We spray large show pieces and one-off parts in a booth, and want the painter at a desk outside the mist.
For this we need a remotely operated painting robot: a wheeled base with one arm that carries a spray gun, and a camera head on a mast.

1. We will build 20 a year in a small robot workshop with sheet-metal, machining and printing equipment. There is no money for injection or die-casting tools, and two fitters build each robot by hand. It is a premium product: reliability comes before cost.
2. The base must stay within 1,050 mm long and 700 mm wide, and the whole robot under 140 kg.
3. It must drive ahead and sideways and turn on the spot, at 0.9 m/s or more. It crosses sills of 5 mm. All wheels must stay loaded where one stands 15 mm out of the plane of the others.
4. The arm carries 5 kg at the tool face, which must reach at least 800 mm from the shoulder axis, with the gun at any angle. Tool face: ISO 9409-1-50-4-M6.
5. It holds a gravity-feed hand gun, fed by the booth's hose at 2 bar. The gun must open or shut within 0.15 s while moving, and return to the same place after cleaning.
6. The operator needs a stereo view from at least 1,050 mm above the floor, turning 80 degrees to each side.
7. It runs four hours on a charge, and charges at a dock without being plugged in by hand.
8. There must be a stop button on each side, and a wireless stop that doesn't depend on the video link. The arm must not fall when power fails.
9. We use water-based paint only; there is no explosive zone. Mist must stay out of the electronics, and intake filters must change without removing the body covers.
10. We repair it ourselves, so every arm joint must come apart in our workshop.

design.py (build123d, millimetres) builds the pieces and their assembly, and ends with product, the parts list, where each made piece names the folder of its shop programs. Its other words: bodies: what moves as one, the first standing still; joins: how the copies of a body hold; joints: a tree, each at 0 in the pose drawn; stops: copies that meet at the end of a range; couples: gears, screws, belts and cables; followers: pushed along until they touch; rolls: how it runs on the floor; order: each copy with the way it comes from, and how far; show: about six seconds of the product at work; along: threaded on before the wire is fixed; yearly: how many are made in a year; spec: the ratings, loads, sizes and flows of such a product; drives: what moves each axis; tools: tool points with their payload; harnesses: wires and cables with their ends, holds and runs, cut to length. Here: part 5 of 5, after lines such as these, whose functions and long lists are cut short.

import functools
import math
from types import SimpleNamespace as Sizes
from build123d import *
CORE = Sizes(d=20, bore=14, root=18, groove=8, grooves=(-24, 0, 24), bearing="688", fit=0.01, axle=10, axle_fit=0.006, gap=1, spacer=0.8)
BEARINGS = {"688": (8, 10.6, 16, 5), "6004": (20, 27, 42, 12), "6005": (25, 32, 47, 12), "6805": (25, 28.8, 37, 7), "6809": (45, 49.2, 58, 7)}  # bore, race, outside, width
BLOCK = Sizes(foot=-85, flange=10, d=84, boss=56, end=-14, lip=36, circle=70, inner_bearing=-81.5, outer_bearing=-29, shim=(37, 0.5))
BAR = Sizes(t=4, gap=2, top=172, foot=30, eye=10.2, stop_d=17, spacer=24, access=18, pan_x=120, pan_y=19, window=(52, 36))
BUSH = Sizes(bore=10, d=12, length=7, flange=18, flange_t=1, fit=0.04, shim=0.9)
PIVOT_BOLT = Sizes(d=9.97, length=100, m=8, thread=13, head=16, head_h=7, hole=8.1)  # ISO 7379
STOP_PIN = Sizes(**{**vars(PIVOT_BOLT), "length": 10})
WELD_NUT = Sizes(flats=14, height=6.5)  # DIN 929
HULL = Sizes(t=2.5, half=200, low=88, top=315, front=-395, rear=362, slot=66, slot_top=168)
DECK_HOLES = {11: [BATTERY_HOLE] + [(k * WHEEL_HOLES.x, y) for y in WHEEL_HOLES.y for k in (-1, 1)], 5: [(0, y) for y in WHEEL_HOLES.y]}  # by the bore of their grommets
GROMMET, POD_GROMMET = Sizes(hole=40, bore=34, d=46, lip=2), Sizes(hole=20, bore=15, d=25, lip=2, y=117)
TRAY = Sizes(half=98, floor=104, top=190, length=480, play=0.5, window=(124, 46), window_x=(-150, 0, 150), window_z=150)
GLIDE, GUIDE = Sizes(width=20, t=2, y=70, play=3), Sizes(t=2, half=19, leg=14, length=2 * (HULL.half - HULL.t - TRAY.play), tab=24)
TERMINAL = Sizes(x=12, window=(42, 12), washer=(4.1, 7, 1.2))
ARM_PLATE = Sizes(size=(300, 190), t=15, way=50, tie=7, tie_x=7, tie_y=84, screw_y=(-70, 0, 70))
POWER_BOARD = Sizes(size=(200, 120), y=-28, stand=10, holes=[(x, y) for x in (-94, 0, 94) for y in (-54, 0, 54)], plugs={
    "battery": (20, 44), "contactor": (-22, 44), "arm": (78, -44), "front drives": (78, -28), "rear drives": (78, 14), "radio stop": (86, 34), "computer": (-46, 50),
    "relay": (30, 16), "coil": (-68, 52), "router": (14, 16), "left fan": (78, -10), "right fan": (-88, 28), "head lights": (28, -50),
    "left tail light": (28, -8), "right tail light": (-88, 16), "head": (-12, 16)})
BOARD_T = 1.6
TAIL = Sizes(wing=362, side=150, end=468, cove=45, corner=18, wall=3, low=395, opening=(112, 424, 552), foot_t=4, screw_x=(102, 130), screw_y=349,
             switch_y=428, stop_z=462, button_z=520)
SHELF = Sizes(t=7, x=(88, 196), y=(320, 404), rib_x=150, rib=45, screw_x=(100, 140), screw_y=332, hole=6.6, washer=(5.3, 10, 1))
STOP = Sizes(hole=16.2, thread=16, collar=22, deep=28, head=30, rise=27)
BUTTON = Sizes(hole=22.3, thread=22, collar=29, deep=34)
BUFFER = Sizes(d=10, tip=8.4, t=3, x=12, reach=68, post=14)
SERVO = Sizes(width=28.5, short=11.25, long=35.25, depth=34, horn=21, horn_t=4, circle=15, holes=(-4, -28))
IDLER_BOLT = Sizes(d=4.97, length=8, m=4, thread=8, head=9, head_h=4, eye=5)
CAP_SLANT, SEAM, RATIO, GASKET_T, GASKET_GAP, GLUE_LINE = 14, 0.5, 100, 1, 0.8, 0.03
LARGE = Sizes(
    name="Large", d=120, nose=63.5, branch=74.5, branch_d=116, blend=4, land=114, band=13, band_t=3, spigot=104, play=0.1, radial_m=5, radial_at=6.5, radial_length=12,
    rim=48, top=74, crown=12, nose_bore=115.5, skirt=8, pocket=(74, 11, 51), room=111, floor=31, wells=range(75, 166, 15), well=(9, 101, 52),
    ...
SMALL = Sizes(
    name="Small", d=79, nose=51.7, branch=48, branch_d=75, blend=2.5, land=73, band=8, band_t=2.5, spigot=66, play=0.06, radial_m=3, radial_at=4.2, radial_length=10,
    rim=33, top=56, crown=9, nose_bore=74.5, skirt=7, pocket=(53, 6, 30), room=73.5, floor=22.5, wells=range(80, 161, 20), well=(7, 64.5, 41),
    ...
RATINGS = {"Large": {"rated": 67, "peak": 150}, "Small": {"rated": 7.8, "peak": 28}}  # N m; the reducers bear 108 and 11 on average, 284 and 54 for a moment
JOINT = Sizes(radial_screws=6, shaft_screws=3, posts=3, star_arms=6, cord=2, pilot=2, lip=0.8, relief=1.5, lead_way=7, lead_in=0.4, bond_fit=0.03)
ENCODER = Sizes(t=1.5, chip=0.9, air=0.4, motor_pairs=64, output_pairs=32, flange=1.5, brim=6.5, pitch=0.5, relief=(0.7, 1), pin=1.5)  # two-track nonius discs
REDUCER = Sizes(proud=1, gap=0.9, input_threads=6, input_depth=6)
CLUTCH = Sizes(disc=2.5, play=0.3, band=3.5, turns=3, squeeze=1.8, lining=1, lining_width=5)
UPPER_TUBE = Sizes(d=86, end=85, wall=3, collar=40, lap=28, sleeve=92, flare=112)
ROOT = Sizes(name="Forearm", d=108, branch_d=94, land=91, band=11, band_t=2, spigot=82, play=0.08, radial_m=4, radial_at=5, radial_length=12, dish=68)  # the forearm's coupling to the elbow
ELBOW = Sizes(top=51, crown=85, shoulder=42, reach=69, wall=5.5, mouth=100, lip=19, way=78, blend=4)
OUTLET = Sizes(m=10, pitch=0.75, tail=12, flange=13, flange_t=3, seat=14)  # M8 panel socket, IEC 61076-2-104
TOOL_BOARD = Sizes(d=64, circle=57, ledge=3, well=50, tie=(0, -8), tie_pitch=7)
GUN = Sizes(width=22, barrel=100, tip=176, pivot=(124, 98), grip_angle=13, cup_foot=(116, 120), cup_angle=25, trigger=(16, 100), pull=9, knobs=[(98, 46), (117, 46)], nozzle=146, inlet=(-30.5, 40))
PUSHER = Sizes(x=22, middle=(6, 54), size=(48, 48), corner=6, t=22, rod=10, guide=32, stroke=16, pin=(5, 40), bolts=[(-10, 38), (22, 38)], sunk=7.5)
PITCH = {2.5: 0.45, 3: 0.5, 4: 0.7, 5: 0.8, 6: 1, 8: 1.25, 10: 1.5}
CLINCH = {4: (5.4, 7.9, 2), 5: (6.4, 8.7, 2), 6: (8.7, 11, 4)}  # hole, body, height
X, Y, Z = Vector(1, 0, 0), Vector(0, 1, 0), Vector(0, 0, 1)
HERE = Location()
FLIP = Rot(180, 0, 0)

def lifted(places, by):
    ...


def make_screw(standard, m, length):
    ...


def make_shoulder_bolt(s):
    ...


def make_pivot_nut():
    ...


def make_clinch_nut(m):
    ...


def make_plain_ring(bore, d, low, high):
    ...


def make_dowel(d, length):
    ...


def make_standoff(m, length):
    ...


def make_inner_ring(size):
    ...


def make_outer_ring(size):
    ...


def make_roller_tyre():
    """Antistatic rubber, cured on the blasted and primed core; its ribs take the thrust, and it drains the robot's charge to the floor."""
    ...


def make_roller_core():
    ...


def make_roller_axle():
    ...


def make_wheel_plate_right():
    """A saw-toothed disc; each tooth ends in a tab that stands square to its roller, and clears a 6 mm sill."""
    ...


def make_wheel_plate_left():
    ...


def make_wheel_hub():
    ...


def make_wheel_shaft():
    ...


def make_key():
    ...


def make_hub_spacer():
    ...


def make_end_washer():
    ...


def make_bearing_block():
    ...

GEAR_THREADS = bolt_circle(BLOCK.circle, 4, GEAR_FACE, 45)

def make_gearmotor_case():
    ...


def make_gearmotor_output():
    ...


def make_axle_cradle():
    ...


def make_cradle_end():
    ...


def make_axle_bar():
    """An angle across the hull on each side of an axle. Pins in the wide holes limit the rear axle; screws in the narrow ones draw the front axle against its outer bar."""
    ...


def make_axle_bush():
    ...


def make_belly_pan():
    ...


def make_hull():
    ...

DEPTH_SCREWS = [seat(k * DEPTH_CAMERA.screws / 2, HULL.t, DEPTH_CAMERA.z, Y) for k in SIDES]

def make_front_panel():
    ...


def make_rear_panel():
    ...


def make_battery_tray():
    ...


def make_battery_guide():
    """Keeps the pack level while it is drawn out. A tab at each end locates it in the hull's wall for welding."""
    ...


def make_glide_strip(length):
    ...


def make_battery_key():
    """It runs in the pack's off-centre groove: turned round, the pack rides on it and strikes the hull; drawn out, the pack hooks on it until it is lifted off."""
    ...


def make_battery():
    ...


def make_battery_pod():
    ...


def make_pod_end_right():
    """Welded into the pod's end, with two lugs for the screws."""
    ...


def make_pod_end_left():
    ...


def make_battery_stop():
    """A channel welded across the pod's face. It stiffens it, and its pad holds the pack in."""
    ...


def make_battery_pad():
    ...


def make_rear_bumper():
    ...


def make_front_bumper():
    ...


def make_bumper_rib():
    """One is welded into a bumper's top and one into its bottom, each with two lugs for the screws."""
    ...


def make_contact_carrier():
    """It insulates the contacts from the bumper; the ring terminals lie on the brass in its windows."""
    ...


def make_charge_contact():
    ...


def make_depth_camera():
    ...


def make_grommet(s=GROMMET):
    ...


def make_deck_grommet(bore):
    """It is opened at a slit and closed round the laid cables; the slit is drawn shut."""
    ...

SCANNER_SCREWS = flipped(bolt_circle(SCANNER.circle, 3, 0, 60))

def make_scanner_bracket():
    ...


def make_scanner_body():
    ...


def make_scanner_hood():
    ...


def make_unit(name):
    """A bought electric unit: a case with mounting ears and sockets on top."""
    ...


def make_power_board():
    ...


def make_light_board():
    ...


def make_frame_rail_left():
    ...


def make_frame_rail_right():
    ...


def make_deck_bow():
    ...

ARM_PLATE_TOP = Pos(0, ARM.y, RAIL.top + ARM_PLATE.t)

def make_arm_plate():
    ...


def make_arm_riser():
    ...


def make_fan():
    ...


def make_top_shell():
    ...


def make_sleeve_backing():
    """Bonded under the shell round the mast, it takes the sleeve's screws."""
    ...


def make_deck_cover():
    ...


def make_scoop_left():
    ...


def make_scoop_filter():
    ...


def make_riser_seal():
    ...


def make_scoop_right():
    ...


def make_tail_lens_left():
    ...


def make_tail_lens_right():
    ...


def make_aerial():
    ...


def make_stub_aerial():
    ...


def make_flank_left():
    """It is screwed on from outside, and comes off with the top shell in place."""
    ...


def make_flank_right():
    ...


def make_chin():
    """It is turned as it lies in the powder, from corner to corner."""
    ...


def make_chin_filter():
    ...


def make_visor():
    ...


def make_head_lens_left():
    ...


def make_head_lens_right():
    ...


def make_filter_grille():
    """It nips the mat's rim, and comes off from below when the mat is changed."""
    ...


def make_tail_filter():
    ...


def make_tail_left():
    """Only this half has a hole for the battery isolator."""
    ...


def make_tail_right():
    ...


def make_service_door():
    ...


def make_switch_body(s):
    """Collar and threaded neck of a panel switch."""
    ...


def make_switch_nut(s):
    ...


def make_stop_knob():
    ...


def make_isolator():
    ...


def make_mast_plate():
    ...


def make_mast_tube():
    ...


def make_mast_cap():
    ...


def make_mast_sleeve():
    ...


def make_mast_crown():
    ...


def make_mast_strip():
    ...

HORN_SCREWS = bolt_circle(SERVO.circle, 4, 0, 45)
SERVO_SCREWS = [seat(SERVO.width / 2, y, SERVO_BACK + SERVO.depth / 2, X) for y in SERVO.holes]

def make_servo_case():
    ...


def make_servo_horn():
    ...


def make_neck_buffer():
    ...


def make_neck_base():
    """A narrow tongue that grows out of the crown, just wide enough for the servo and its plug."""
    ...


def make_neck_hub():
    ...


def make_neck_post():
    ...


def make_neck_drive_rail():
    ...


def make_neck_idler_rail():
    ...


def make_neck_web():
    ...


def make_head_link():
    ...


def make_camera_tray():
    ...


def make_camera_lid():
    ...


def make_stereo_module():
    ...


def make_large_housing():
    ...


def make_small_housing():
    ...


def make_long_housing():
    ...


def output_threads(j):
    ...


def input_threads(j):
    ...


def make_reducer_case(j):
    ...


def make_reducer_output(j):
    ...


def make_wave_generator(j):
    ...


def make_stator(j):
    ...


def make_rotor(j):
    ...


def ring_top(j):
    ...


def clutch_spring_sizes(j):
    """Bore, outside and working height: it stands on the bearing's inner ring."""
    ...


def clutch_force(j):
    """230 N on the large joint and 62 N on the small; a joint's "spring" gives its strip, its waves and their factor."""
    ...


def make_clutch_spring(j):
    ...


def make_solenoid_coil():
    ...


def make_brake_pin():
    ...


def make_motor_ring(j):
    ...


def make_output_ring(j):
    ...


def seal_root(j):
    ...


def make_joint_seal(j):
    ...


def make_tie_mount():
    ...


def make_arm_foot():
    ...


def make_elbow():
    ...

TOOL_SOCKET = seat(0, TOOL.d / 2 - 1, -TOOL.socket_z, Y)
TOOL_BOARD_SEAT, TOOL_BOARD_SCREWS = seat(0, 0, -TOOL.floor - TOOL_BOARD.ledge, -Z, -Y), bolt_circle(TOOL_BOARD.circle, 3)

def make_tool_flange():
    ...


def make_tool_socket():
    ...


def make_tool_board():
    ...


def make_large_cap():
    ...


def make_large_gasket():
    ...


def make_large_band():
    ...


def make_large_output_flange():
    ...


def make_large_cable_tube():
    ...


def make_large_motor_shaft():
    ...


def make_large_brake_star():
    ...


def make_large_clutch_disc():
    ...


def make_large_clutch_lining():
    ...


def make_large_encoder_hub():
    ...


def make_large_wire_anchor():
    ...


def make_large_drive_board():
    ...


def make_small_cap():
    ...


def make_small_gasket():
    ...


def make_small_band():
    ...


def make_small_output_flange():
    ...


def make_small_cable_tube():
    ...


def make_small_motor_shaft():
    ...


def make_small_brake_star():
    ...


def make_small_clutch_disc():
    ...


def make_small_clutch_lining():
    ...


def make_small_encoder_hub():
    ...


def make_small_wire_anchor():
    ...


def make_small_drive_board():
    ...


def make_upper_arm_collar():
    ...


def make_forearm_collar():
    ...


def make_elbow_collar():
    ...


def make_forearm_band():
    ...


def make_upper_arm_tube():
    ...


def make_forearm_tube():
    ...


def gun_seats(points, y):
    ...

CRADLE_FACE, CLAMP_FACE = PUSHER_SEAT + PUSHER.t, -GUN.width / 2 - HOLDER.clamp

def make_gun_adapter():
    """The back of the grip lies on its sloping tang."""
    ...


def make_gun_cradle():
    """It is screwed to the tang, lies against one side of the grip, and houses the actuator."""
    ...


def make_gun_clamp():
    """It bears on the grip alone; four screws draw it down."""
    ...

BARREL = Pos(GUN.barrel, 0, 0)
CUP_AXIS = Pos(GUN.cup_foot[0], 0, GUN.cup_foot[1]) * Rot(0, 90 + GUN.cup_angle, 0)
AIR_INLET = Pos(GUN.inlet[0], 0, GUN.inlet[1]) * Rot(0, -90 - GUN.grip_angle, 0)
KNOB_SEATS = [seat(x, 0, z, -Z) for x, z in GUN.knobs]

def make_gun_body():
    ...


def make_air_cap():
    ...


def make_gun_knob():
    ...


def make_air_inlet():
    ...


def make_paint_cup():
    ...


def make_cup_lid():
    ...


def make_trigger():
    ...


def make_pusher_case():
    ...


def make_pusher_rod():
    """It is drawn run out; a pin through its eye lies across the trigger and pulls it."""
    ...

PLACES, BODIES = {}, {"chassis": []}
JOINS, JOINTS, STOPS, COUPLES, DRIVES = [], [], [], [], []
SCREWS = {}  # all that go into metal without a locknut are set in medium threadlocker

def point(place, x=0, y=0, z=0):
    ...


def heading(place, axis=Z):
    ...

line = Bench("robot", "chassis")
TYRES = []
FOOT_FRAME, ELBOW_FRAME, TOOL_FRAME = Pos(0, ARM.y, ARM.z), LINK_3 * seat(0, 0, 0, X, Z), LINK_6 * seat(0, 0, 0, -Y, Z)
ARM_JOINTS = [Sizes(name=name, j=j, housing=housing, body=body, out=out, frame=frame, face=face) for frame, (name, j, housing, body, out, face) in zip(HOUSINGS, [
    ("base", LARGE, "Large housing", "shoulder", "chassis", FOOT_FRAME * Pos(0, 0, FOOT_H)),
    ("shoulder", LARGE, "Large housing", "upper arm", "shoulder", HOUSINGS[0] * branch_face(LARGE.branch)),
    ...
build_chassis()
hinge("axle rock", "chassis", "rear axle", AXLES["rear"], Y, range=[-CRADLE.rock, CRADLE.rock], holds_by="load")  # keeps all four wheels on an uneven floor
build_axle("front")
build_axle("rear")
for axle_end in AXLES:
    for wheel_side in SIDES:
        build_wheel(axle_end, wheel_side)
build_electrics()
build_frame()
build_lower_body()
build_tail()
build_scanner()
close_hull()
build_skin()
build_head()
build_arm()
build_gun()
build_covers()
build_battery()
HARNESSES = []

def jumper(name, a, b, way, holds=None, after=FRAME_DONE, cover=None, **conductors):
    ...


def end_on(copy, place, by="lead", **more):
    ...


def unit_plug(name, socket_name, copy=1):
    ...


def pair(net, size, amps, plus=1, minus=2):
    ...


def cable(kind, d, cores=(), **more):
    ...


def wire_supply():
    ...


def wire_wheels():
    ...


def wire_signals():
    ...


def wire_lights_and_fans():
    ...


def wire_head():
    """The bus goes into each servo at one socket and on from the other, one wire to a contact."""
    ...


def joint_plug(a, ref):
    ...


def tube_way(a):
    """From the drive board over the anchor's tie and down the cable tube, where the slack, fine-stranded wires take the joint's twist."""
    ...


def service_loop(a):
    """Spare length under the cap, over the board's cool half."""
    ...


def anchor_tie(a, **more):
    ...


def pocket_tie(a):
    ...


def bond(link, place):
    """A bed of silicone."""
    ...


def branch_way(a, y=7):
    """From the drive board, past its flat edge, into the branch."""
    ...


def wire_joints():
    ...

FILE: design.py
def wire_arm():
    """Each link of the bus is threaded on the bench, in its joint or link, and plugged as the arm grows; the caps go on last.
    Its four wires are twisted as a star quad of 40 mm lay: A lies opposite B, and the supply opposite its return."""
    base, shoulder, elbow, wrist_1, wrist_2, wrist_3 = ARM_JOINTS

    def link(n, after, start, way, finish, holds, amps):
        power, data = (18, 22) if n <= 3 else (24, 28)
        jumper(f"arm bus {n}", start, finish, way, holds, after, "twisted", wires=pair("WRISTS>+48V" if n == 4 else "+48V", f"AWG{power} PTFE flex", amps)
               + [[net, f"a.{k}", f"b.{k}", f"AWG{data} PTFE flex {colour}", 0.05] for k, net, colour in ((3, "A", "yellow"), (4, "B", "green"))])

    def looped_link(n, a, way, finish, holds, amps):
        """The coupling shuts its far tie in. The service loop is paid out down the tube while that tie is closed, then drawn back, tied to the anchor and plugged."""
        link(n, a.anchor, {**joint_plug(a, "J1"), "after": a.band}, [*service_loop(a), *tube_way(a)[1:], *way], finish, {**anchor_tie(a, after=a.band), **holds}, amps)

    def later(end, group):
        return {**end, "after": "@" + group}

    under = ARM_PLATE_TOP * Pos(0, 0, -ARM_PLATE.t)
    plate = {"tie": "Arm plate-1", "at": point(under, 0, ARM_PLATE.tie_y, -2), "along": [0, 1, 0]}
    way = [*tube_way(base), point(under), point(under, 0, 30, -18), "plate", point(under, 0, 105, -30), point(under, 0, 20, -60)]
    link(1, base.anchor, joint_plug(base, "J1"), way, later(unit_plug("Arm controller", "arm"), "base joint"), {**anchor_tie(base), "plate": later(plate, "base joint")}, 8)
    looped_link(2, shoulder, ["pocket", *branch_way(base)[::-1]], later(joint_plug(base, "J2"), "shoulder joint"), pocket_tie(base), 8)
    link(3, "Upper arm tube-1", later(joint_plug(shoulder, "J2"), "upper arm"), [*branch_way(shoulder), "bond", point(elbow.frame, 100), *branch_way(elbow)[::-1]],
         later(joint_plug(elbow, "J2"), "elbow joint"), bond("Upper arm tube-1", shoulder.frame * Pos(LARGE.branch + UPPER_TUBE.collar, 0, UPPER_TUBE.d / 2 - UPPER_TUBE.wall - 2)), 6)
    link(4, elbow.anchor, joint_plug(elbow, "J6"), [*tube_way(elbow), point(ELBOW_FRAME, 10, 0, -10), "bond", point(wrist_1.frame, 80), *branch_way(wrist_1)[::-1]],
         later(joint_plug(wrist_1, "J2"), "wrist 1 joint"), {**anchor_tie(elbow), **bond("Elbow collar-1", ELBOW_FRAME * Pos(ELBOW.reach - 4, 0, ROOT.dish / 2 - 1.4))}, 2.8)
    for n, a, following, amps in ((5, wrist_1, wrist_2, 2), (6, wrist_2, wrist_3, 1.2)):
        looped_link(n, a, ["pocket", *branch_way(following)[::-1]], later(joint_plug(following, "J2"), f"{following.name} joint"), pocket_tie(following), amps)
    board = TOOL_FRAME * TOOL_BOARD_SEAT
    tie = {"tie": {"tie": "Tool board-1", "at": point(board, *TOOL_BOARD.tie, BOARD_T + 1.3), "along": heading(board, Y)}}
    looped_link(7, wrist_3, [point(board, 0, 2, 10), "tie"], {"board": "Tool board-1", "ref": "J1", "out": heading(board, Y), "fitted_in_place": True}, tie, 0.4)
    outlet = (("+24V", "brown", 0.7), ("A", "white", 0.05), ("GND", "blue", 0.7), ("B", "black", 0.05))
    jumper("tool outlet", {"board": "Tool board-1", "ref": "J2"}, end_on("Tool socket-1", TOOL_FRAME * TOOL_SOCKET * Pos(0, 0, -OUTLET.tail) * FLIP),
           [point(board, -15, -8, 16)], after="Tool socket-1", wires=[[net, f"a.{k}", f"b.{k}", f"AWG24 PTFE {colour}", amps] for k, (net, colour, amps) in enumerate(outlet, 1)])
    lead = TOOL_FRAME * gun_seats([PUSHER.middle], CRADLE_FACE)[0]
    jumper("gun", end_on("Tool socket-1", TOOL_FRAME * TOOL_SOCKET * Pos(0, 0, OUTLET.flange_t), "M8 4"), end_on("Trigger actuator-1", lead),
           [point(TOOL_FRAME, 1, 108, -12), point(TOOL_FRAME, 3, 110, 26), point(TOOL_FRAME, 6, 76, 52)], after="Paint cup-1", cables=cable("4x0.25 cable", 4, outlet))


wire_supply()
wire_wheels()
wire_signals()
wire_lights_and_fans()
wire_head()
wire_joints()
wire_arm()

# ======== What each piece is
ALU, SHEET_ALU, CAST_ALU, STEEL = "aluminium 6061-T6", "aluminium 5052-H32", "aluminium A356", "mild steel S235"
BLACK, GRAPHITE, SILVER, SLATE = "#1b1c1f paint", "#3d4144 paint", "#b4b3ba paint", "#85888a paint"
ARM_GREY, ARM_BLUE, BRIGHT = "#8d8d8f paint", "#a9c9e2 paint", "anodised aluminium"


def made(material, finish, *names, **more):
    return {name: {"folder": name.lower().replace(" ", "_"), "material": material, "finish": finish, **more} for name in names}


def bought(name, material, finish, grams, *threads):
    return {"bought": name, "material": material, "finish": finish, "grams": grams, **({"threads": sum(threads, [])} if threads else {})}


def threads(places, m, depth, male=False, pitch=None):
    return [{"male": male, "d": m, "pitch": pitch or PITCH[m], "from": point(p), "to": point(p, z=-depth)} for p in places]


def shoulder_bolt(s, grams):
    return bought(f"shoulder screw {round(s.d)} x {round(s.length)}, M{s.m}", "alloy steel", "zinc steel", grams, threads([Pos(0, 0, -s.length)], s.m, s.thread, True))


def joint_pieces(j, torque, grams):
    size = j.name
    reducer = f"strain wave reducer, {j.gear}, {RATIO} to 1, {RATINGS[size]['rated']} N m, bore {j.bore}"
    motor = f"frameless torque motor {j.stator} x {j.stack}, bore {j.rotor}, {torque} N m, 48 V, with winding thermistor"
    disc = "magnetic nonius encoder ring {} x {}, two axial tracks, {} pole pairs, poles {} wide"
    bore, outside, height = clutch_spring_sizes(j)
    spring = f"crest-to-crest wave spring {bore} x {outside}, strip {j.spring[0]}, {j.spring[1]} waves, {CLUTCH.turns} turns, free {height + CLUTCH.squeeze:.1f}, {clutch_force(j)} N at {height}"
    return {
        f"{size} clutch spring": {**bought(spring, "spring steel", "bright steel", round(0.00785 * math.pi * (bore + CLUTCH.band) * CLUTCH.band * j.spring[0] * CLUTCH.turns, 1)), "flexible": True},
        **made("PA12", ARM_BLUE, f"{size} cap"),
        **made("rubber", "black rubber", f"{size} gasket", f"{size} band"),
        **made(ALU, "aluminium", f"{size} output flange", f"{size} clutch disc"),
        **made("aluminium 7075-T6", "aluminium", f"{size} motor shaft"),
        **made("steel C45", "blackened steel", f"{size} brake star"),
        **made("phosphor bronze", "bronze", f"{size} clutch lining"),
        **made("FR4", "green", f"{size} drive board"),
        **made("PA12", "black plastic", f"{size} wire anchor"),
        **made(ALU, "aluminium", f"{size} cable tube", threads=threads([Pos(0, 0, ring_top(j))], j.tube_m, ENCODER.t + ENCODER.flange - ENCODER.relief[1], True, ENCODER.pitch)),
        **made(ALU, "aluminium", f"{size} encoder hub", threads=threads([Pos(0, 0, ring_top(j))], j.tube_m, ENCODER.t + ENCODER.flange, False, ENCODER.pitch)),
        f"{size} reducer": bought(reducer, "alloy steel", "grey steel", grams[0]),
        f"{size} reducer output": bought(reducer, "bearing steel", "bright steel", grams[1], threads(output_threads(j), j.gear_m, 1.5 * j.gear_m)),
        f"{size} wave generator": bought(reducer, "alloy steel", "bright steel", grams[2], threads(input_threads(j), j.input_m, REDUCER.input_depth)),
        f"{size} stator": bought(motor, "laminated silicon steel and copper", "copper", grams[3]),
        f"{size} rotor": bought(motor, "steel ring with neodymium magnets", "nickel", grams[4]),
        f"{size} motor encoder ring": bought(disc.format(*j.ring, ENCODER.motor_pairs, j.pole), "ferrite on steel", "dark grey", grams[5]),
        f"{size} output encoder ring": bought(disc.format(*j.out_ring, ENCODER.output_pairs, j.pole), "ferrite on steel", "dark grey", grams[6]),
        f"{size} joint seal": {"bought": f"ORING {seal_root(j)}x{JOINT.cord}"},
    }


GEARMOTOR_NAME = "brushless servo 48 V 200 W with encoder, power-off brake and 30 to 1 planetary gearbox, hollow keyed output"
SERVO_NAME, GUN_NAME = "bus servo 12 V, 353 to 1, 4.1 N m at stall, 46 rpm unloaded, absolute encoder, two JST EH sockets (1 ground, 2 supply, 3 data)", "gravity-feed spray gun, 1.3 mm nozzle, 2 bar, with needle and trigger spring"
SOLENOID_NAME, PUSHER_NAME = "tubular pull solenoid 12 V 1.5 W, spring return, stroke 3", "linear servo actuator 24 V 15 W, ball screw, RS-485, spring return, 40 N, 160 mm/s, stroke 16"
SCANNER_NAME, STOP_NAME = "laser scanner 4 W, 270 degrees, power over Ethernet", "latching mushroom emergency stop switch, M16 body, 2 NC, potted leads"
CUP_NAME = "gravity cup 600 ml with vented lid"
PIECES = {
    **made(STEEL, BLACK, "Hull", "Front panel", "Rear panel", "Battery tray", "Battery guide", "Battery key", "Axle bar", "Axle cradle", "Cradle end"),
    **made(STEEL, "zinc steel", "Deck bow", "End washer", "Hub spacer"),
    **made("steel C45", "blackened steel", "Wheel shaft"),
    **made(SHEET_ALU, BRIGHT, "Wheel plate left", "Wheel plate right"),
    **made(SHEET_ALU, "aluminium", "Frame rail left", "Frame rail right"),
    **made(SHEET_ALU, BLACK, "Belly pan", "Scanner bracket", "Filter grille"),
    **made(SHEET_ALU, "#cfd0cb paint", "Service door"),
    **made(ALU, "aluminium", "Bearing block", "Roller core", "Roller axle", "Arm plate", "Mast plate", "Mast tube", "Mast cap"),
    **made(ALU, BLACK, "Arm riser"),
    **made(ALU, BRIGHT, "Wheel hub", "Arm foot", "Upper arm collar", "Upper arm tube", "Elbow collar", "Forearm collar", "Forearm tube", "Tool flange", "Gun adapter",
           "Gun cradle", "Gun clamp", "Neck drive rail", "Neck idler rail"),
    **made(ALU, "black anodised aluminium", "Neck hub", "Neck post"),
    **made(CAST_ALU, ARM_GREY, "Large housing", "Small housing", "Long housing", "Elbow"),
    **made("rubber", "black rubber", "Roller tyre", "Forearm band"),
    **made("foam", "black foam", "Battery pad", "Riser seal"),  # closed cells
    **made("foam", "grey foam", "Scoop filter", "Tail filter", "Chin filter"),  # open cells
    **made("brass C260", "nickel", "Charge contact"),
    **made("ABS", SILVER, "Top shell"),
    **made("ABS", "#3a3a3d plastic", "Deck cover", "Mast strip"),
    **made("acrylic", "#07080f plastic", "Visor"),
    **made(SHEET_ALU, GRAPHITE, "Battery pod", "Pod end left", "Pod end right", "Battery stop", "Front bumper", "Rear bumper", "Bumper rib"),
    **made("acetal (POM)", "black plastic", "Contact carrier"),
    **made("PA12", "#727575 paint", "Chin"),
    **made("ABS", "#56595b paint", "Flank left", "Flank right"),
    **made("PA12", "#56595b paint", "Tail left", "Tail right"),
    **made("PA12", SILVER, "Mast sleeve", "Mast crown", "Neck base", "Head link"),
    **made("PA12", "black plastic", "Scoop left", "Scoop right", "Sleeve backing", "Neck web", "Camera tray", "Camera lid"),
    **made("resin", "#2a35e8 plastic", "Head lens left", "Head lens right"),
    **made("resin", "#c81e4b plastic", "Tail lens left", "Tail lens right"),
    **made("FR4", "green", "Power board", "Tool board", "Head light board", "Tail light board"),
    **joint_pieces(LARGE, 1.7, (1428, 420, 200, 385, 141, 15, 8)),
    **joint_pieces(SMALL, 0.25, (483, 142, 74, 80, 23, 9, 4)),
    **{name: {"bought": f"{standard} {'' if standard == 'TAPPING' else 'M'}{m}x{length}"} for name, (standard, m, length) in SCREWS.items()},
    **{f"Bearing {size} {part} ring": {"bought": f"BEARING {size}"} for size in ("688", "6004", "6005", "6805") for part in ("inner", "outer")},
    **{f"Bearing 6809 {part} ring": bought("thin section ball bearing 6809, 45 x 58 x 7", "bearing steel", "bright steel", 20) for part in ("inner", "outer")},
    **{f"Standoff M{m}x{length}": bought(f"hexagon standoff M{m} x {length}, male and female", "brass", "nickel", round(m * m * length / 42, 1), threads([HERE], m, 6, True), threads([Pos(0, 0, length)], m, 7))
       for m, length in ((3, POWER_BOARD.stand), *((j.post_m, length) for j in (LARGE, SMALL) for length in (j.stand, j.upper_post)))},
    "Nut M8": bought("hexagon weld nut M8, DIN 929", "steel", BLACK, 6, threads([Pos(0, 0, WELD_NUT.height)], PIVOT_BOLT.m, WELD_NUT.height)),
    "Washer M5": {"bought": "ISO7089 M5"},
    "Spring washer M4": bought("spring lock washer M4, DIN 7980, square section, 4.1 x 7 x 1.2", "spring steel", "zinc steel", 0.2),
    "Axle spacer": bought("large washer M8, ISO 7093, 8.4 x 24 x 2", "steel", "zinc steel", 6),
    "Axle shim": bought("laminated peel shim 10 x 18, from 2 thick", "stainless steel", "stainless steel", 1.2),
    "Bearing shim": bought("shim ring DIN 988, 37 x 47 x 0.5, picked from 0.2 to 0.8", "steel", "bright steel", 2.6),
    "Roller spacer": bought("precision shim ring 8 x 10 x 0.8", "stainless steel", "stainless steel", 0.2),
    "Tie mount": bought("self-adhesive cable tie mount 12.5 x 12.5", "PA6", "white plastic", 0.3),
    "Neck buffer": {"bought": f"FOOT {BUFFER.d}x{BUFFER.t}"},
    **{name: bought(f"self-adhesive nylon wear strip {GLIDE.width} x {GLIDE.t}, {length:.0f} long", "PA6", "white plastic", round(0.045 * length))
       for name, length in (("Glide strip", TRAY.length), ("Top glide strip", GUIDE.length))},
    **{f"Clinch nut M{m}": {"bought": f"CLINCH M{m}"} for m in CLINCH},
    "Insert M4": {"bought": "INSERT M4x6"},
    "Trigger pin": {"bought": "ISO2338 {}x{}".format(*PUSHER.pin)},
    "Dowel 6x12": {"bought": "ISO2338 6x12"},
    "Dowel 8x50": {"bought": "ISO2338 8x50"},
    "Key": bought("parallel key DIN 6885 A 6 x 6 x 25", "steel", "steel", 7),
    "Pivot bolt": shoulder_bolt(PIVOT_BOLT, 76),
    "Stop pin": shoulder_bolt(STOP_PIN, 20),
    "Idler bolt": shoulder_bolt(IDLER_BOLT, 4),
    "Axle bush": bought("flanged composite bush 10 x 12 x 7, flange 18", "steel, bronze and PTFE", "bronze", 3),
    "Grommet": bought("rubber grommet for a 40 mm hole, 40 x 34, 2.5 mm panel", "rubber", "black rubber", 5),
    **{f"Deck grommet {bore}": bought(f"split rubber cable grommet for a 40 mm hole, bore {bore}, 2.5 mm panel", "rubber", "black rubber", 11) for bore in DECK_HOLES},
    "Pod grommet": bought("rubber grommet for a 20 mm hole, 20 x 15, 2.5 mm panel", "rubber", "black rubber", 2),
    "Wheel gearmotor": bought(GEARMOTOR_NAME, "aluminium and steel", BLACK, 2300, threads(GEAR_THREADS, 5, 12)),
    "Wheel gearmotor output": bought(GEARMOTOR_NAME, "alloy steel", "bright steel", 160),
    "Brake solenoid": bought(SOLENOID_NAME, "steel and copper", "zinc steel", 6),
    "Brake pin": bought(SOLENOID_NAME, "steel", "bright steel", 1),
    "Head servo": bought(SERVO_NAME, "aluminium", BLACK, 76, threads(SERVO_SCREWS, 2.5, 5)),
    "Head servo horn": bought(SERVO_NAME, "aluminium", "aluminium", 6, threads(HORN_SCREWS, 2.5, SERVO.horn_t - 0.3)),
    "Stereo module": bought("stereo camera module 5 V 1.9 W, USB, lenses 63 apart", "glass and plastic", "#30323c plastic", 60),
    "Depth camera": bought("depth camera 5 V 2 W, USB-C", "aluminium", SLATE, 75, threads(lifted(DEPTH_SCREWS, -HULL.t), 3, 7)),
    "Scanner": bought(SCANNER_NAME, "aluminium", SLATE, 330, threads(SCANNER_SCREWS, 4, 8)),
    "Scanner hood": bought(SCANNER_NAME, "PC", "black plastic", 40),
    "Aerial": bought("adhesive 5G strip aerial with coax lead", "rubber", "black rubber", 15),
    "Stub aerial": bought("adhesive Wi-Fi stub aerial with coax lead", "ABS", "black plastic", 6),
    "Battery": bought("lithium battery pack 48 V 40 Ah with management board, thermistors, 30 A fuse, and a separate charge inlet with blocking diode and 7.5 A fuse", "aluminium", "#27406e paint", 14000),
    "Wheel driver": bought("twin brushless servo driver 48 V, 2 x 15 A, CAN, with brake outputs and two-channel safe stop (SS1, then STO)", "aluminium", BLACK, 420),
    "Arm controller": bought("arm controller 48 V, limited to 10 A, with safety processor, 56 V brake chopper and RS-485 joint bus", "aluminium", "aluminium", 2200),
    "Computer": bought("fanless computer 24 V 40 W with inertial sensor, CAN, USB, servo bus and powered Ethernet", "aluminium", GRAPHITE, 900),
    "Router": bought("5G and Wi-Fi router 12 V 6 W", "aluminium", SLATE, 220),
    "Safety relay": bought("two-channel safety relay 24 V 2 W with manual reset, contactor monitoring, four instant outputs and one delayed 0.5 s", "PA6", "yellow plastic", 190),
    "Radio stop": bought("safety radio stop receiver 24 V 2 W, PL d, two relay channels and a reset contact, built-in aerial, paired with the operator's stop and enabling switch and with a booth station for door switches, bypass key and reset", "PA6", "yellow plastic", 120),
    "Contactor": bought("DC contactor 60 V 50 A, coil 24 V 3 W, with precharge circuit and mirror contact", "PA6", "black plastic", 200),
    "Fan": bought("fan 80 x 25, 12 V 1.5 W", "PBT", "black plastic", 80),
    "Stop button": bought(STOP_NAME, "PA6", "yellow plastic", 18, threads([HERE], STOP.thread, STOP.deep, True, 1)),
    "Stop knob": bought(STOP_NAME, "PA6", "red plastic", 6),
    "Isolator": bought("battery isolator switch 22 mm, 60 V 50 A", "PA6", "black plastic", 60, threads([HERE], BUTTON.thread, BUTTON.deep, True, 1)),
    "Panel nut M16": bought("panel nut M16 x 1", "PA6", "black plastic", 1, threads([Pos(0, 0, -TAIL.wall)], STOP.thread, 4, pitch=1)),
    "Panel nut M22": bought("panel nut M22 x 1", "PA6", "black plastic", 2, threads([Pos(0, 0, -TAIL.wall)], BUTTON.thread, 4, pitch=1)),
    "Tool socket": bought("M8 panel socket, 4 pins, 30 V 3 A, with leads", "brass", "nickel", 7, threads([HERE], OUTLET.m, OUTLET.tail, True, OUTLET.pitch)),
    "Gun body": bought(GUN_NAME, "aluminium", "#c8862a paint", 400, threads([CUP_AXIS * Pos(0, 0, 24)], 16, 10, pitch=1.5), threads([AIR_INLET], 12, 8, pitch=1),
                       threads(KNOB_SEATS, 8, 8), threads([BARREL * Pos(0, 0, GUN.nozzle + 8)], 34, 8, True, 1.5)),
    "Air cap": bought(GUN_NAME, "brass", "chrome", 60, threads([BARREL * Pos(0, 0, GUN.nozzle) * FLIP], 34, 8, pitch=1.5)),
    "Air inlet": bought(GUN_NAME, "brass", "chrome", 25, threads([HERE], 12, 7, True, 1)),
    "Gun knob": bought(GUN_NAME, "aluminium", "chrome", 10, threads([HERE], 8, 7, True)),
    "Trigger": bought(GUN_NAME, "stainless steel", "chrome", 30),
    "Paint cup": bought(CUP_NAME, "PP", "#efe9e6 plastic", 95, threads([Pos(0, 0, 24)], 16, 9, True, 1.5)),
    "Cup lid": bought(CUP_NAME, "PP", "#efe9e6 plastic", 35),
    "Trigger actuator": bought(PUSHER_NAME, "aluminium", "aluminium", 140),
    "Trigger actuator rod": bought(PUSHER_NAME, "stainless steel", "bright steel", 10),
}

SHOW = [
    {"move": {"roll": 300, "neck": 30, "head tilt": 30, "head pan": 50}, "seconds": 1.4},
    {"move": {"base": -25, "shoulder": -25, "elbow": 15, "wrist 1": -45, "wrist 2": -20, "wrist 3": -20, "head tilt": 18, "head pan": -45}, "seconds": 1.2},
    {"move": {"base": -19, "spray": PUSHER.stroke}, "seconds": 0.1, "steady": True},
    {"move": {"base": 49, "wrist 2": 20, "wrist 3": 20, "head pan": 35}, "seconds": 1.2, "steady": True},
    {"move": {"base": 55, "spray": 0}, "seconds": 0.1, "steady": True},
    {"move": {"shoulder": -35, "elbow": 10, "wrist 1": -60}, "seconds": 0.6},
    {"move": {"base": 49, "spray": PUSHER.stroke}, "seconds": 0.1, "steady": True},
    {"move": {"base": -19, "wrist 2": -20, "wrist 3": -20, "head pan": -35}, "seconds": 1.2, "steady": True},
    {"move": {"base": -25, "spray": 0}, "seconds": 0.1, "steady": True},
    {"move": {"roll": 0, "neck": 0, "head tilt": 0, "head pan": 0, **{a.name: 0 for a in ARM_JOINTS}}, "seconds": 1.4},
]


def copies(name, piece):
    return [place * piece for place in PLACES[name]]


if __name__ == "__main__":
    assembly = Compound(children=[
        *copies("Hull", make_hull()),  # Hull

        *copies("Clinch nut M4", make_clinch_nut(4)),  # Clinch nut M4
        *copies("Clinch nut M5", make_clinch_nut(5)),  # Clinch nut M5
        *copies("Clinch nut M6", make_clinch_nut(6)),  # Clinch nut M6
        *copies("Front panel", make_front_panel()),  # Front panel
        *copies("Rear panel", make_rear_panel()),  # Rear panel
        *copies("Battery tray", make_battery_tray()),  # Battery tray
        *copies("Battery key", make_battery_key()),  # Battery key
        *copies("Battery guide", make_battery_guide()),  # Battery guide
        *copies("Axle bar", make_axle_bar()),  # Axle bar
        *copies("Nut M8", make_pivot_nut()),  # Nut M8
        *copies("Depth camera", make_depth_camera()),  # Depth camera
        *copies("Button screw M3x8", make_screw("ISO7380", 3, 8)),  # Button screw M3x8
        *copies("Grommet", make_grommet()),  # Grommet
        *copies("Pod grommet", make_grommet(POD_GROMMET)),  # Pod grommet
        *copies("Axle cradle", make_axle_cradle()),  # Axle cradle
        *copies("Cradle end", make_cradle_end()),  # Cradle end
        *copies("Wheel gearmotor", make_gearmotor_case()),  # Wheel gearmotor
        *copies("Wheel gearmotor output", make_gearmotor_output()),  # Wheel gearmotor output
        *copies("Wheel shaft", make_wheel_shaft()),  # Wheel shaft
        *copies("Bearing 6005 inner ring", make_inner_ring("6005")),  # Bearing 6005 inner ring
        *copies("Bearing 6005 outer ring", make_outer_ring("6005")),  # Bearing 6005 outer ring
        *copies("Bearing 6004 inner ring", make_inner_ring("6004")),  # Bearing 6004 inner ring
        *copies("Bearing 6004 outer ring", make_outer_ring("6004")),  # Bearing 6004 outer ring
        *copies("Key", make_key()),  # Key
        *copies("Bearing shim", make_plain_ring(BLOCK.shim[0], BEARINGS["6005"][2] - 0.1, 0, BLOCK.shim[1])),  # Bearing shim
        *copies("Bearing block", make_bearing_block()),  # Bearing block
        *copies("Cap screw M5x25", make_screw("ISO4762", 5, 25)),  # Cap screw M5x25
        *copies("Axle bush", make_axle_bush()),  # Axle bush
        *copies("Axle shim", make_plain_ring(BUSH.bore + 0.1, BUSH.flange, 0, BUSH.shim)),  # Axle shim
        *copies("Pivot bolt", make_shoulder_bolt(PIVOT_BOLT)),  # Pivot bolt
        *copies("Axle spacer", make_plain_ring(8.4, BAR.spacer, 0, BAR.gap)),  # Axle spacer
        *copies("Cap screw M8x16", make_screw("ISO4762", 8, 16)),  # Cap screw M8x16
        *copies("Stop pin", make_shoulder_bolt(STOP_PIN)),  # Stop pin
        *copies("Wheel hub", make_wheel_hub()),  # Wheel hub
        *copies("Wheel plate right", make_wheel_plate_right()),  # Wheel plate right
        *copies("Button screw M5x12", make_screw("ISO7380", 5, 12)),  # Button screw M5x12
        *copies("Roller core", make_roller_core()),  # Roller core
        *copies("Roller tyre", make_roller_tyre()),  # Roller tyre
        *copies("Bearing 688 inner ring", make_inner_ring("688")),  # Bearing 688 inner ring
        *copies("Bearing 688 outer ring", make_outer_ring("688")),  # Bearing 688 outer ring
        *copies("Roller axle", make_roller_axle()),  # Roller axle
        *copies("Roller spacer", make_plain_ring(BEARINGS[CORE.bearing][0] + 0.1, CORE.axle, 0, CORE.spacer)),  # Roller spacer
        *copies("Washer M5", make_plain_ring(*SHELF.washer[:2], 0, SHELF.washer[2])),  # Washer M5
        *copies("Hub spacer", make_hub_spacer()),  # Hub spacer
        *copies("End washer", make_end_washer()),  # End washer
        *copies("Cap screw M8x20", make_screw("ISO4762", 8, 20)),  # Cap screw M8x20
        *copies("Wheel plate left", make_wheel_plate_left()),  # Wheel plate left
        *copies("Wheel driver", make_unit("Wheel driver")),  # Wheel driver
        *copies("Button screw M4x8", make_screw("ISO7380", 4, 8)),  # Button screw M4x8
        *copies("Arm controller", make_unit("Arm controller")),  # Arm controller
        *copies("Computer", make_unit("Computer")),  # Computer
        *copies("Router", make_unit("Router")),  # Router
        *copies("Safety relay", make_unit("Safety relay")),  # Safety relay
        *copies("Radio stop", make_unit("Radio stop")),  # Radio stop
        *copies("Contactor", make_unit("Contactor")),  # Contactor
        *copies("Standoff M3x10", make_standoff(3, 10)),  # Standoff M3x10
        *copies("Power board", make_power_board()),  # Power board
        *copies("Button screw M3x6", make_screw("ISO7380", 3, 6)),  # Button screw M3x6
        *copies("Mast plate", make_mast_plate()),  # Mast plate
        *copies("Mast tube", make_mast_tube()),  # Mast tube
        *copies("Mast cap", make_mast_cap()),  # Mast cap
        *copies("Arm plate", make_arm_plate()),  # Arm plate
        *copies("Frame rail left", make_frame_rail_left()),  # Frame rail left
        *copies("Frame rail right", make_frame_rail_right()),  # Frame rail right
        *copies("Cap screw M6x16", make_screw("ISO4762", 6, 16)),  # Cap screw M6x16
        *copies("Cap screw M6x12", make_screw("ISO4762", 6, 12)),  # Cap screw M6x12
        *copies("Fan", make_fan()),  # Fan
        *copies("Cap screw M4x30", make_screw("ISO4762", 4, 30)),  # Cap screw M4x30
        *copies("Deck bow", make_deck_bow()),  # Deck bow
        *copies("Dowel 8x50", make_dowel(8, 50)),  # Dowel 8x50
        *copies("Arm riser", make_arm_riser()),  # Arm riser
        *copies("Front bumper", make_front_bumper()),  # Front bumper
        *copies("Bumper rib", make_bumper_rib()),  # Bumper rib
        *copies("Contact carrier", make_contact_carrier()),  # Contact carrier
        *copies("Charge contact", make_charge_contact()),  # Charge contact
        *copies("Spring washer M4", make_plain_ring(*TERMINAL.washer[:2], 0, TERMINAL.washer[2])),  # Spring washer M4
        *copies("Button screw M4x6", make_screw("ISO7380", 4, 6)),  # Button screw M4x6
        *copies("Rear bumper", make_rear_bumper()),  # Rear bumper
        *copies("Button screw M5x10", make_screw("ISO7380", 5, 10)),  # Button screw M5x10
        *copies("Deck grommet 11", make_deck_grommet(11)),  # Deck grommet 11
        *copies("Deck grommet 5", make_deck_grommet(5)),  # Deck grommet 5
        *copies("Belly pan", make_belly_pan()),  # Belly pan
        *copies("Button screw M5x8", make_screw("ISO7380", 5, 8)),  # Button screw M5x8
        *copies("Visor", make_visor()),  # Visor
        *copies("Top shell", make_top_shell()),  # Top shell
        *copies("Chin", make_chin()),  # Chin
        *copies("Chin filter", make_chin_filter()),  # Chin filter
        *copies("Head lens left", make_head_lens_left()),  # Head lens left
        *copies("Head light board", make_light_board()),  # Head light board
        *copies("Tapping screw 2.9x9.5", make_screw("TAPPING", 2.9, 9.5)),  # Tapping screw 2.9x9.5
        *copies("Scoop left", make_scoop_left()),  # Scoop left
        *copies("Tail lens left", make_tail_lens_left()),  # Tail lens left
        *copies("Scoop filter", make_scoop_filter()),  # Scoop filter
        *copies("Tail light board", make_light_board()),  # Tail light board
        *copies("Tail left", make_tail_left()),  # Tail left
        *copies("Tail filter", make_tail_filter()),  # Tail filter
        *copies("Filter grille", make_filter_grille()),  # Filter grille
        *copies("Button screw M5x16", make_screw("ISO7380", 5, 16)),  # Button screw M5x16
        *copies("Stop button", make_switch_body(STOP)),  # Stop button
        *copies("Stop knob", make_stop_knob()),  # Stop knob
        *copies("Panel nut M16", make_switch_nut(STOP)),  # Panel nut M16
        *copies("Isolator", make_isolator()),  # Isolator
        *copies("Panel nut M22", make_switch_nut(BUTTON)),  # Panel nut M22
        *copies("Head lens right", make_head_lens_right()),  # Head lens right
        *copies("Scoop right", make_scoop_right()),  # Scoop right
        *copies("Tail lens right", make_tail_lens_right()),  # Tail lens right
        *copies("Tail right", make_tail_right()),  # Tail right
        *copies("Button screw M4x10", make_screw("ISO7380", 4, 10)),  # Button screw M4x10
        *copies("Sleeve backing", make_sleeve_backing()),  # Sleeve backing
        *copies("Riser seal", make_riser_seal()),  # Riser seal
        *copies("Aerial", make_aerial()),  # Aerial
        *copies("Stub aerial", make_stub_aerial()),  # Stub aerial
        *copies("Mast sleeve", make_mast_sleeve()),  # Mast sleeve
        *copies("Tapping screw 2.9x13", make_screw("TAPPING", 2.9, 13)),  # Tapping screw 2.9x13
        *copies("Mast crown", make_mast_crown()),  # Mast crown
        *copies("Mast strip", make_mast_strip()),  # Mast strip
        *copies("Scanner bracket", make_scanner_bracket()),  # Scanner bracket
        *copies("Scanner", make_scanner_body()),  # Scanner
        *copies("Scanner hood", make_scanner_hood()),  # Scanner hood
        *copies("Neck base", make_neck_base()),  # Neck base
        *copies("Neck post", make_neck_post()),  # Neck post
        *copies("Neck hub", make_neck_hub()),  # Neck hub
        *copies("Cap screw M2.5x30", make_screw("ISO4762", 2.5, 30)),  # Cap screw M2.5x30
        *copies("Insert M4", make_plain_ring(4, 5, -6, 0)),  # Insert M4
        *copies("Head link", make_head_link()),  # Head link
        *copies("Neck buffer", make_neck_buffer()),  # Neck buffer
        *copies("Head servo", make_servo_case()),  # Head servo
        *copies("Head servo horn", make_servo_horn()),  # Head servo horn
        *copies("Cap screw M2.5x6", make_screw("ISO4762", 2.5, 6)),  # Cap screw M2.5x6
        *copies("Camera tray", make_camera_tray()),  # Camera tray
        *copies("Stereo module", make_stereo_module()),  # Stereo module
        *copies("Camera lid", make_camera_lid()),  # Camera lid
        *copies("Cap screw M4x16", make_screw("ISO4762", 4, 16)),  # Cap screw M4x16
        *copies("Neck drive rail", make_neck_drive_rail()),  # Neck drive rail
        *copies("Cap screw M2.5x8", make_screw("ISO4762", 2.5, 8)),  # Cap screw M2.5x8
        *copies("Neck web", make_neck_web()),  # Neck web
        *copies("Neck idler rail", make_neck_idler_rail()),  # Neck idler rail
        *copies("Idler bolt", make_shoulder_bolt(IDLER_BOLT)),  # Idler bolt
        *copies("Arm foot", make_arm_foot()),  # Arm foot
        *copies("Cap screw M8x60", make_screw("ISO4762", 8, 60)),  # Cap screw M8x60
        *copies("Large housing", make_large_housing()),  # Large housing
        *copies("Bearing 6809 inner ring", make_inner_ring("6809")),  # Bearing 6809 inner ring
        *copies("Bearing 6809 outer ring", make_outer_ring("6809")),  # Bearing 6809 outer ring
        *copies("Large stator", make_stator(LARGE)),  # Large stator
        *copies("Large motor shaft", make_large_motor_shaft()),  # Large motor shaft
        *copies("Large rotor", make_rotor(LARGE)),  # Large rotor
        *copies("Large reducer", make_reducer_case(LARGE)),  # Large reducer
        *copies("Large reducer output", make_reducer_output(LARGE)),  # Large reducer output
        *copies("Large wave generator", make_wave_generator(LARGE)),  # Large wave generator
        *copies("Brake solenoid", make_solenoid_coil()),  # Brake solenoid
        *copies("Brake pin", make_brake_pin()),  # Brake pin
        *copies("Large clutch spring", make_clutch_spring(LARGE)),  # Large clutch spring
        *copies("Large clutch lining", make_large_clutch_lining()),  # Large clutch lining
        *copies("Large brake star", make_large_brake_star()),  # Large brake star
        *copies("Large clutch disc", make_large_clutch_disc()),  # Large clutch disc
        *copies("Large motor encoder ring", make_motor_ring(LARGE)),  # Large motor encoder ring
        *copies("Cap screw M3x50", make_screw("ISO4762", 3, 50)),  # Cap screw M3x50
        *copies("Large output flange", make_large_output_flange()),  # Large output flange
        *copies("Large cable tube", make_large_cable_tube()),  # Large cable tube
        *copies("Large joint seal", make_joint_seal(LARGE)),  # Large joint seal
        *copies("Cap screw M4x12", make_screw("ISO4762", 4, 12)),  # Cap screw M4x12
        *copies("Large encoder hub", make_large_encoder_hub()),  # Large encoder hub
        *copies("Large output encoder ring", make_output_ring(LARGE)),  # Large output encoder ring
        *copies("Standoff M3x20", make_standoff(3, 20)),  # Standoff M3x20
        *copies("Large drive board", make_large_drive_board()),  # Large drive board
        *copies("Large wire anchor", make_large_wire_anchor()),  # Large wire anchor
        *copies("Tie mount", make_tie_mount()),  # Tie mount
        *copies("Standoff M3x12", make_standoff(3, 12)),  # Standoff M3x12
        *copies("Countersunk screw M5x12", make_screw("ISO10642", 5, 12)),  # Countersunk screw M5x12
        *copies("Large band", make_large_band()),  # Large band
        *copies("Upper arm tube", make_upper_arm_tube()),  # Upper arm tube
        *copies("Upper arm collar", make_upper_arm_collar()),  # Upper arm collar
        *copies("Countersunk screw M3x6", make_screw("ISO10642", 3, 6)),  # Countersunk screw M3x6
        *copies("Elbow", make_elbow()),  # Elbow
        *copies("Forearm tube", make_forearm_tube()),  # Forearm tube
        *copies("Forearm collar", make_forearm_collar()),  # Forearm collar
        *copies("Elbow collar", make_elbow_collar()),  # Elbow collar
        *copies("Forearm band", make_forearm_band()),  # Forearm band
        *copies("Small housing", make_small_housing()),  # Small housing
        *copies("Bearing 6805 inner ring", make_inner_ring("6805")),  # Bearing 6805 inner ring
        *copies("Bearing 6805 outer ring", make_outer_ring("6805")),  # Bearing 6805 outer ring
        *copies("Small stator", make_stator(SMALL)),  # Small stator
        *copies("Small motor shaft", make_small_motor_shaft()),  # Small motor shaft
        *copies("Small rotor", make_rotor(SMALL)),  # Small rotor
        *copies("Small reducer", make_reducer_case(SMALL)),  # Small reducer
        *copies("Small reducer output", make_reducer_output(SMALL)),  # Small reducer output
        *copies("Small wave generator", make_wave_generator(SMALL)),  # Small wave generator
        *copies("Cap screw M3x16", make_screw("ISO4762", 3, 16)),  # Cap screw M3x16
        *copies("Small clutch spring", make_clutch_spring(SMALL)),  # Small clutch spring
        *copies("Small clutch lining", make_small_clutch_lining()),  # Small clutch lining
        *copies("Small brake star", make_small_brake_star()),  # Small brake star
        *copies("Small clutch disc", make_small_clutch_disc()),  # Small clutch disc
        *copies("Small motor encoder ring", make_motor_ring(SMALL)),  # Small motor encoder ring
        *copies("Countersunk screw M2.5x40", make_screw("ISO10642", 2.5, 40)),  # Countersunk screw M2.5x40
        *copies("Small output flange", make_small_output_flange()),  # Small output flange
        *copies("Small cable tube", make_small_cable_tube()),  # Small cable tube
        *copies("Small joint seal", make_joint_seal(SMALL)),  # Small joint seal
        *copies("Cap screw M3x10", make_screw("ISO4762", 3, 10)),  # Cap screw M3x10
        *copies("Small encoder hub", make_small_encoder_hub()),  # Small encoder hub
        *copies("Small output encoder ring", make_output_ring(SMALL)),  # Small output encoder ring
        *copies("Standoff M2.5x16", make_standoff(2.5, 16)),  # Standoff M2.5x16
        *copies("Small drive board", make_small_drive_board()),  # Small drive board
        *copies("Small wire anchor", make_small_wire_anchor()),  # Small wire anchor
        *copies("Standoff M2.5x10", make_standoff(2.5, 10)),  # Standoff M2.5x10
        *copies("Countersunk screw M3x10", make_screw("ISO10642", 3, 10)),  # Countersunk screw M3x10
        *copies("Small band", make_small_band()),  # Small band
        *copies("Long housing", make_long_housing()),  # Long housing
        *copies("Tool flange", make_tool_flange()),  # Tool flange
        *copies("Tool board", make_tool_board()),  # Tool board
        *copies("Tool socket", make_tool_socket()),  # Tool socket
        *copies("Large gasket", make_large_gasket()),  # Large gasket
        *copies("Large cap", make_large_cap()),  # Large cap
        *copies("Cap screw M3x12", make_screw("ISO4762", 3, 12)),  # Cap screw M3x12
        *copies("Small gasket", make_small_gasket()),  # Small gasket
        *copies("Small cap", make_small_cap()),  # Small cap
        *copies("Gun adapter", make_gun_adapter()),  # Gun adapter
        *copies("Gun cradle", make_gun_cradle()),  # Gun cradle
        *copies("Cap screw M4x20", make_screw("ISO4762", 4, 20)),  # Cap screw M4x20
        *copies("Trigger actuator", make_pusher_case()),  # Trigger actuator
        *copies("Trigger actuator rod", make_pusher_rod()),  # Trigger actuator rod
        *copies("Trigger pin", make_dowel(*PUSHER.pin)),  # Trigger pin
        *copies("Gun body", make_gun_body()),  # Gun body
        *copies("Air cap", make_air_cap()),  # Air cap
        *copies("Air inlet", make_air_inlet()),  # Air inlet
        *copies("Gun knob", make_gun_knob()),  # Gun knob
        *copies("Trigger", make_trigger()),  # Trigger
        *copies("Gun clamp", make_gun_clamp()),  # Gun clamp
        *copies("Dowel 6x12", make_dowel(6, 12)),  # Dowel 6x12
        *copies("Paint cup", make_paint_cup()),  # Paint cup
        *copies("Cup lid", make_cup_lid()),  # Cup lid
        *copies("Flank left", make_flank_left()),  # Flank left
        *copies("Flank right", make_flank_right()),  # Flank right
        *copies("Deck cover", make_deck_cover()),  # Deck cover
        *copies("Countersunk screw M4x12", make_screw("ISO10642", 4, 12)),  # Countersunk screw M4x12
        *copies("Service door", make_service_door()),  # Service door
        *copies("Glide strip", make_glide_strip(TRAY.length)),  # Glide strip
        *copies("Top glide strip", make_glide_strip(GUIDE.length)),  # Top glide strip
        *copies("Battery", make_battery()),  # Battery
        *copies("Battery pod", make_battery_pod()),  # Battery pod
        *copies("Battery pad", make_battery_pad()),  # Battery pad
        *copies("Pod end right", make_pod_end_right()),  # Pod end right
        *copies("Pod end left", make_pod_end_left()),  # Pod end left
        *copies("Battery stop", make_battery_stop()),  # Battery stop
    ])

product = {
    "name": "Mobile painting robot",
    "yearly": 20,
    "pieces": PIECES,
    "bodies": BODIES,
    "joins": JOINS,
    "joints": JOINTS,
    "stops": STOPS,
    "couples": COUPLES,
    "followers": [{"joint": "trigger", "between": ["Trigger-1", "Trigger pin-1"], "toward": -1}],  # a full stroke draws the needle back 4 mm
    "drives": DRIVES,
    "tools": [{"on": "Tool flange-1", "at": point(TOOL_FRAME), "payload_kg": 5}],  # the arm's rating; the gun with its holder and a full cup takes 2.1 kg of it
    "rolls": {"along": [0, -1, 0], "wheels": TYRES},  # it also moves sideways and turns on the spot
    "harnesses": HARNESSES,
    "order": line.steps,
    "show": SHOW,
    "spec": {"grams": 105000, "volts": 48, "watts": 350, "run_hours": 4, "mates": [["Tool flange-1", "PCD 50"]]},  # the mass is an estimate
}
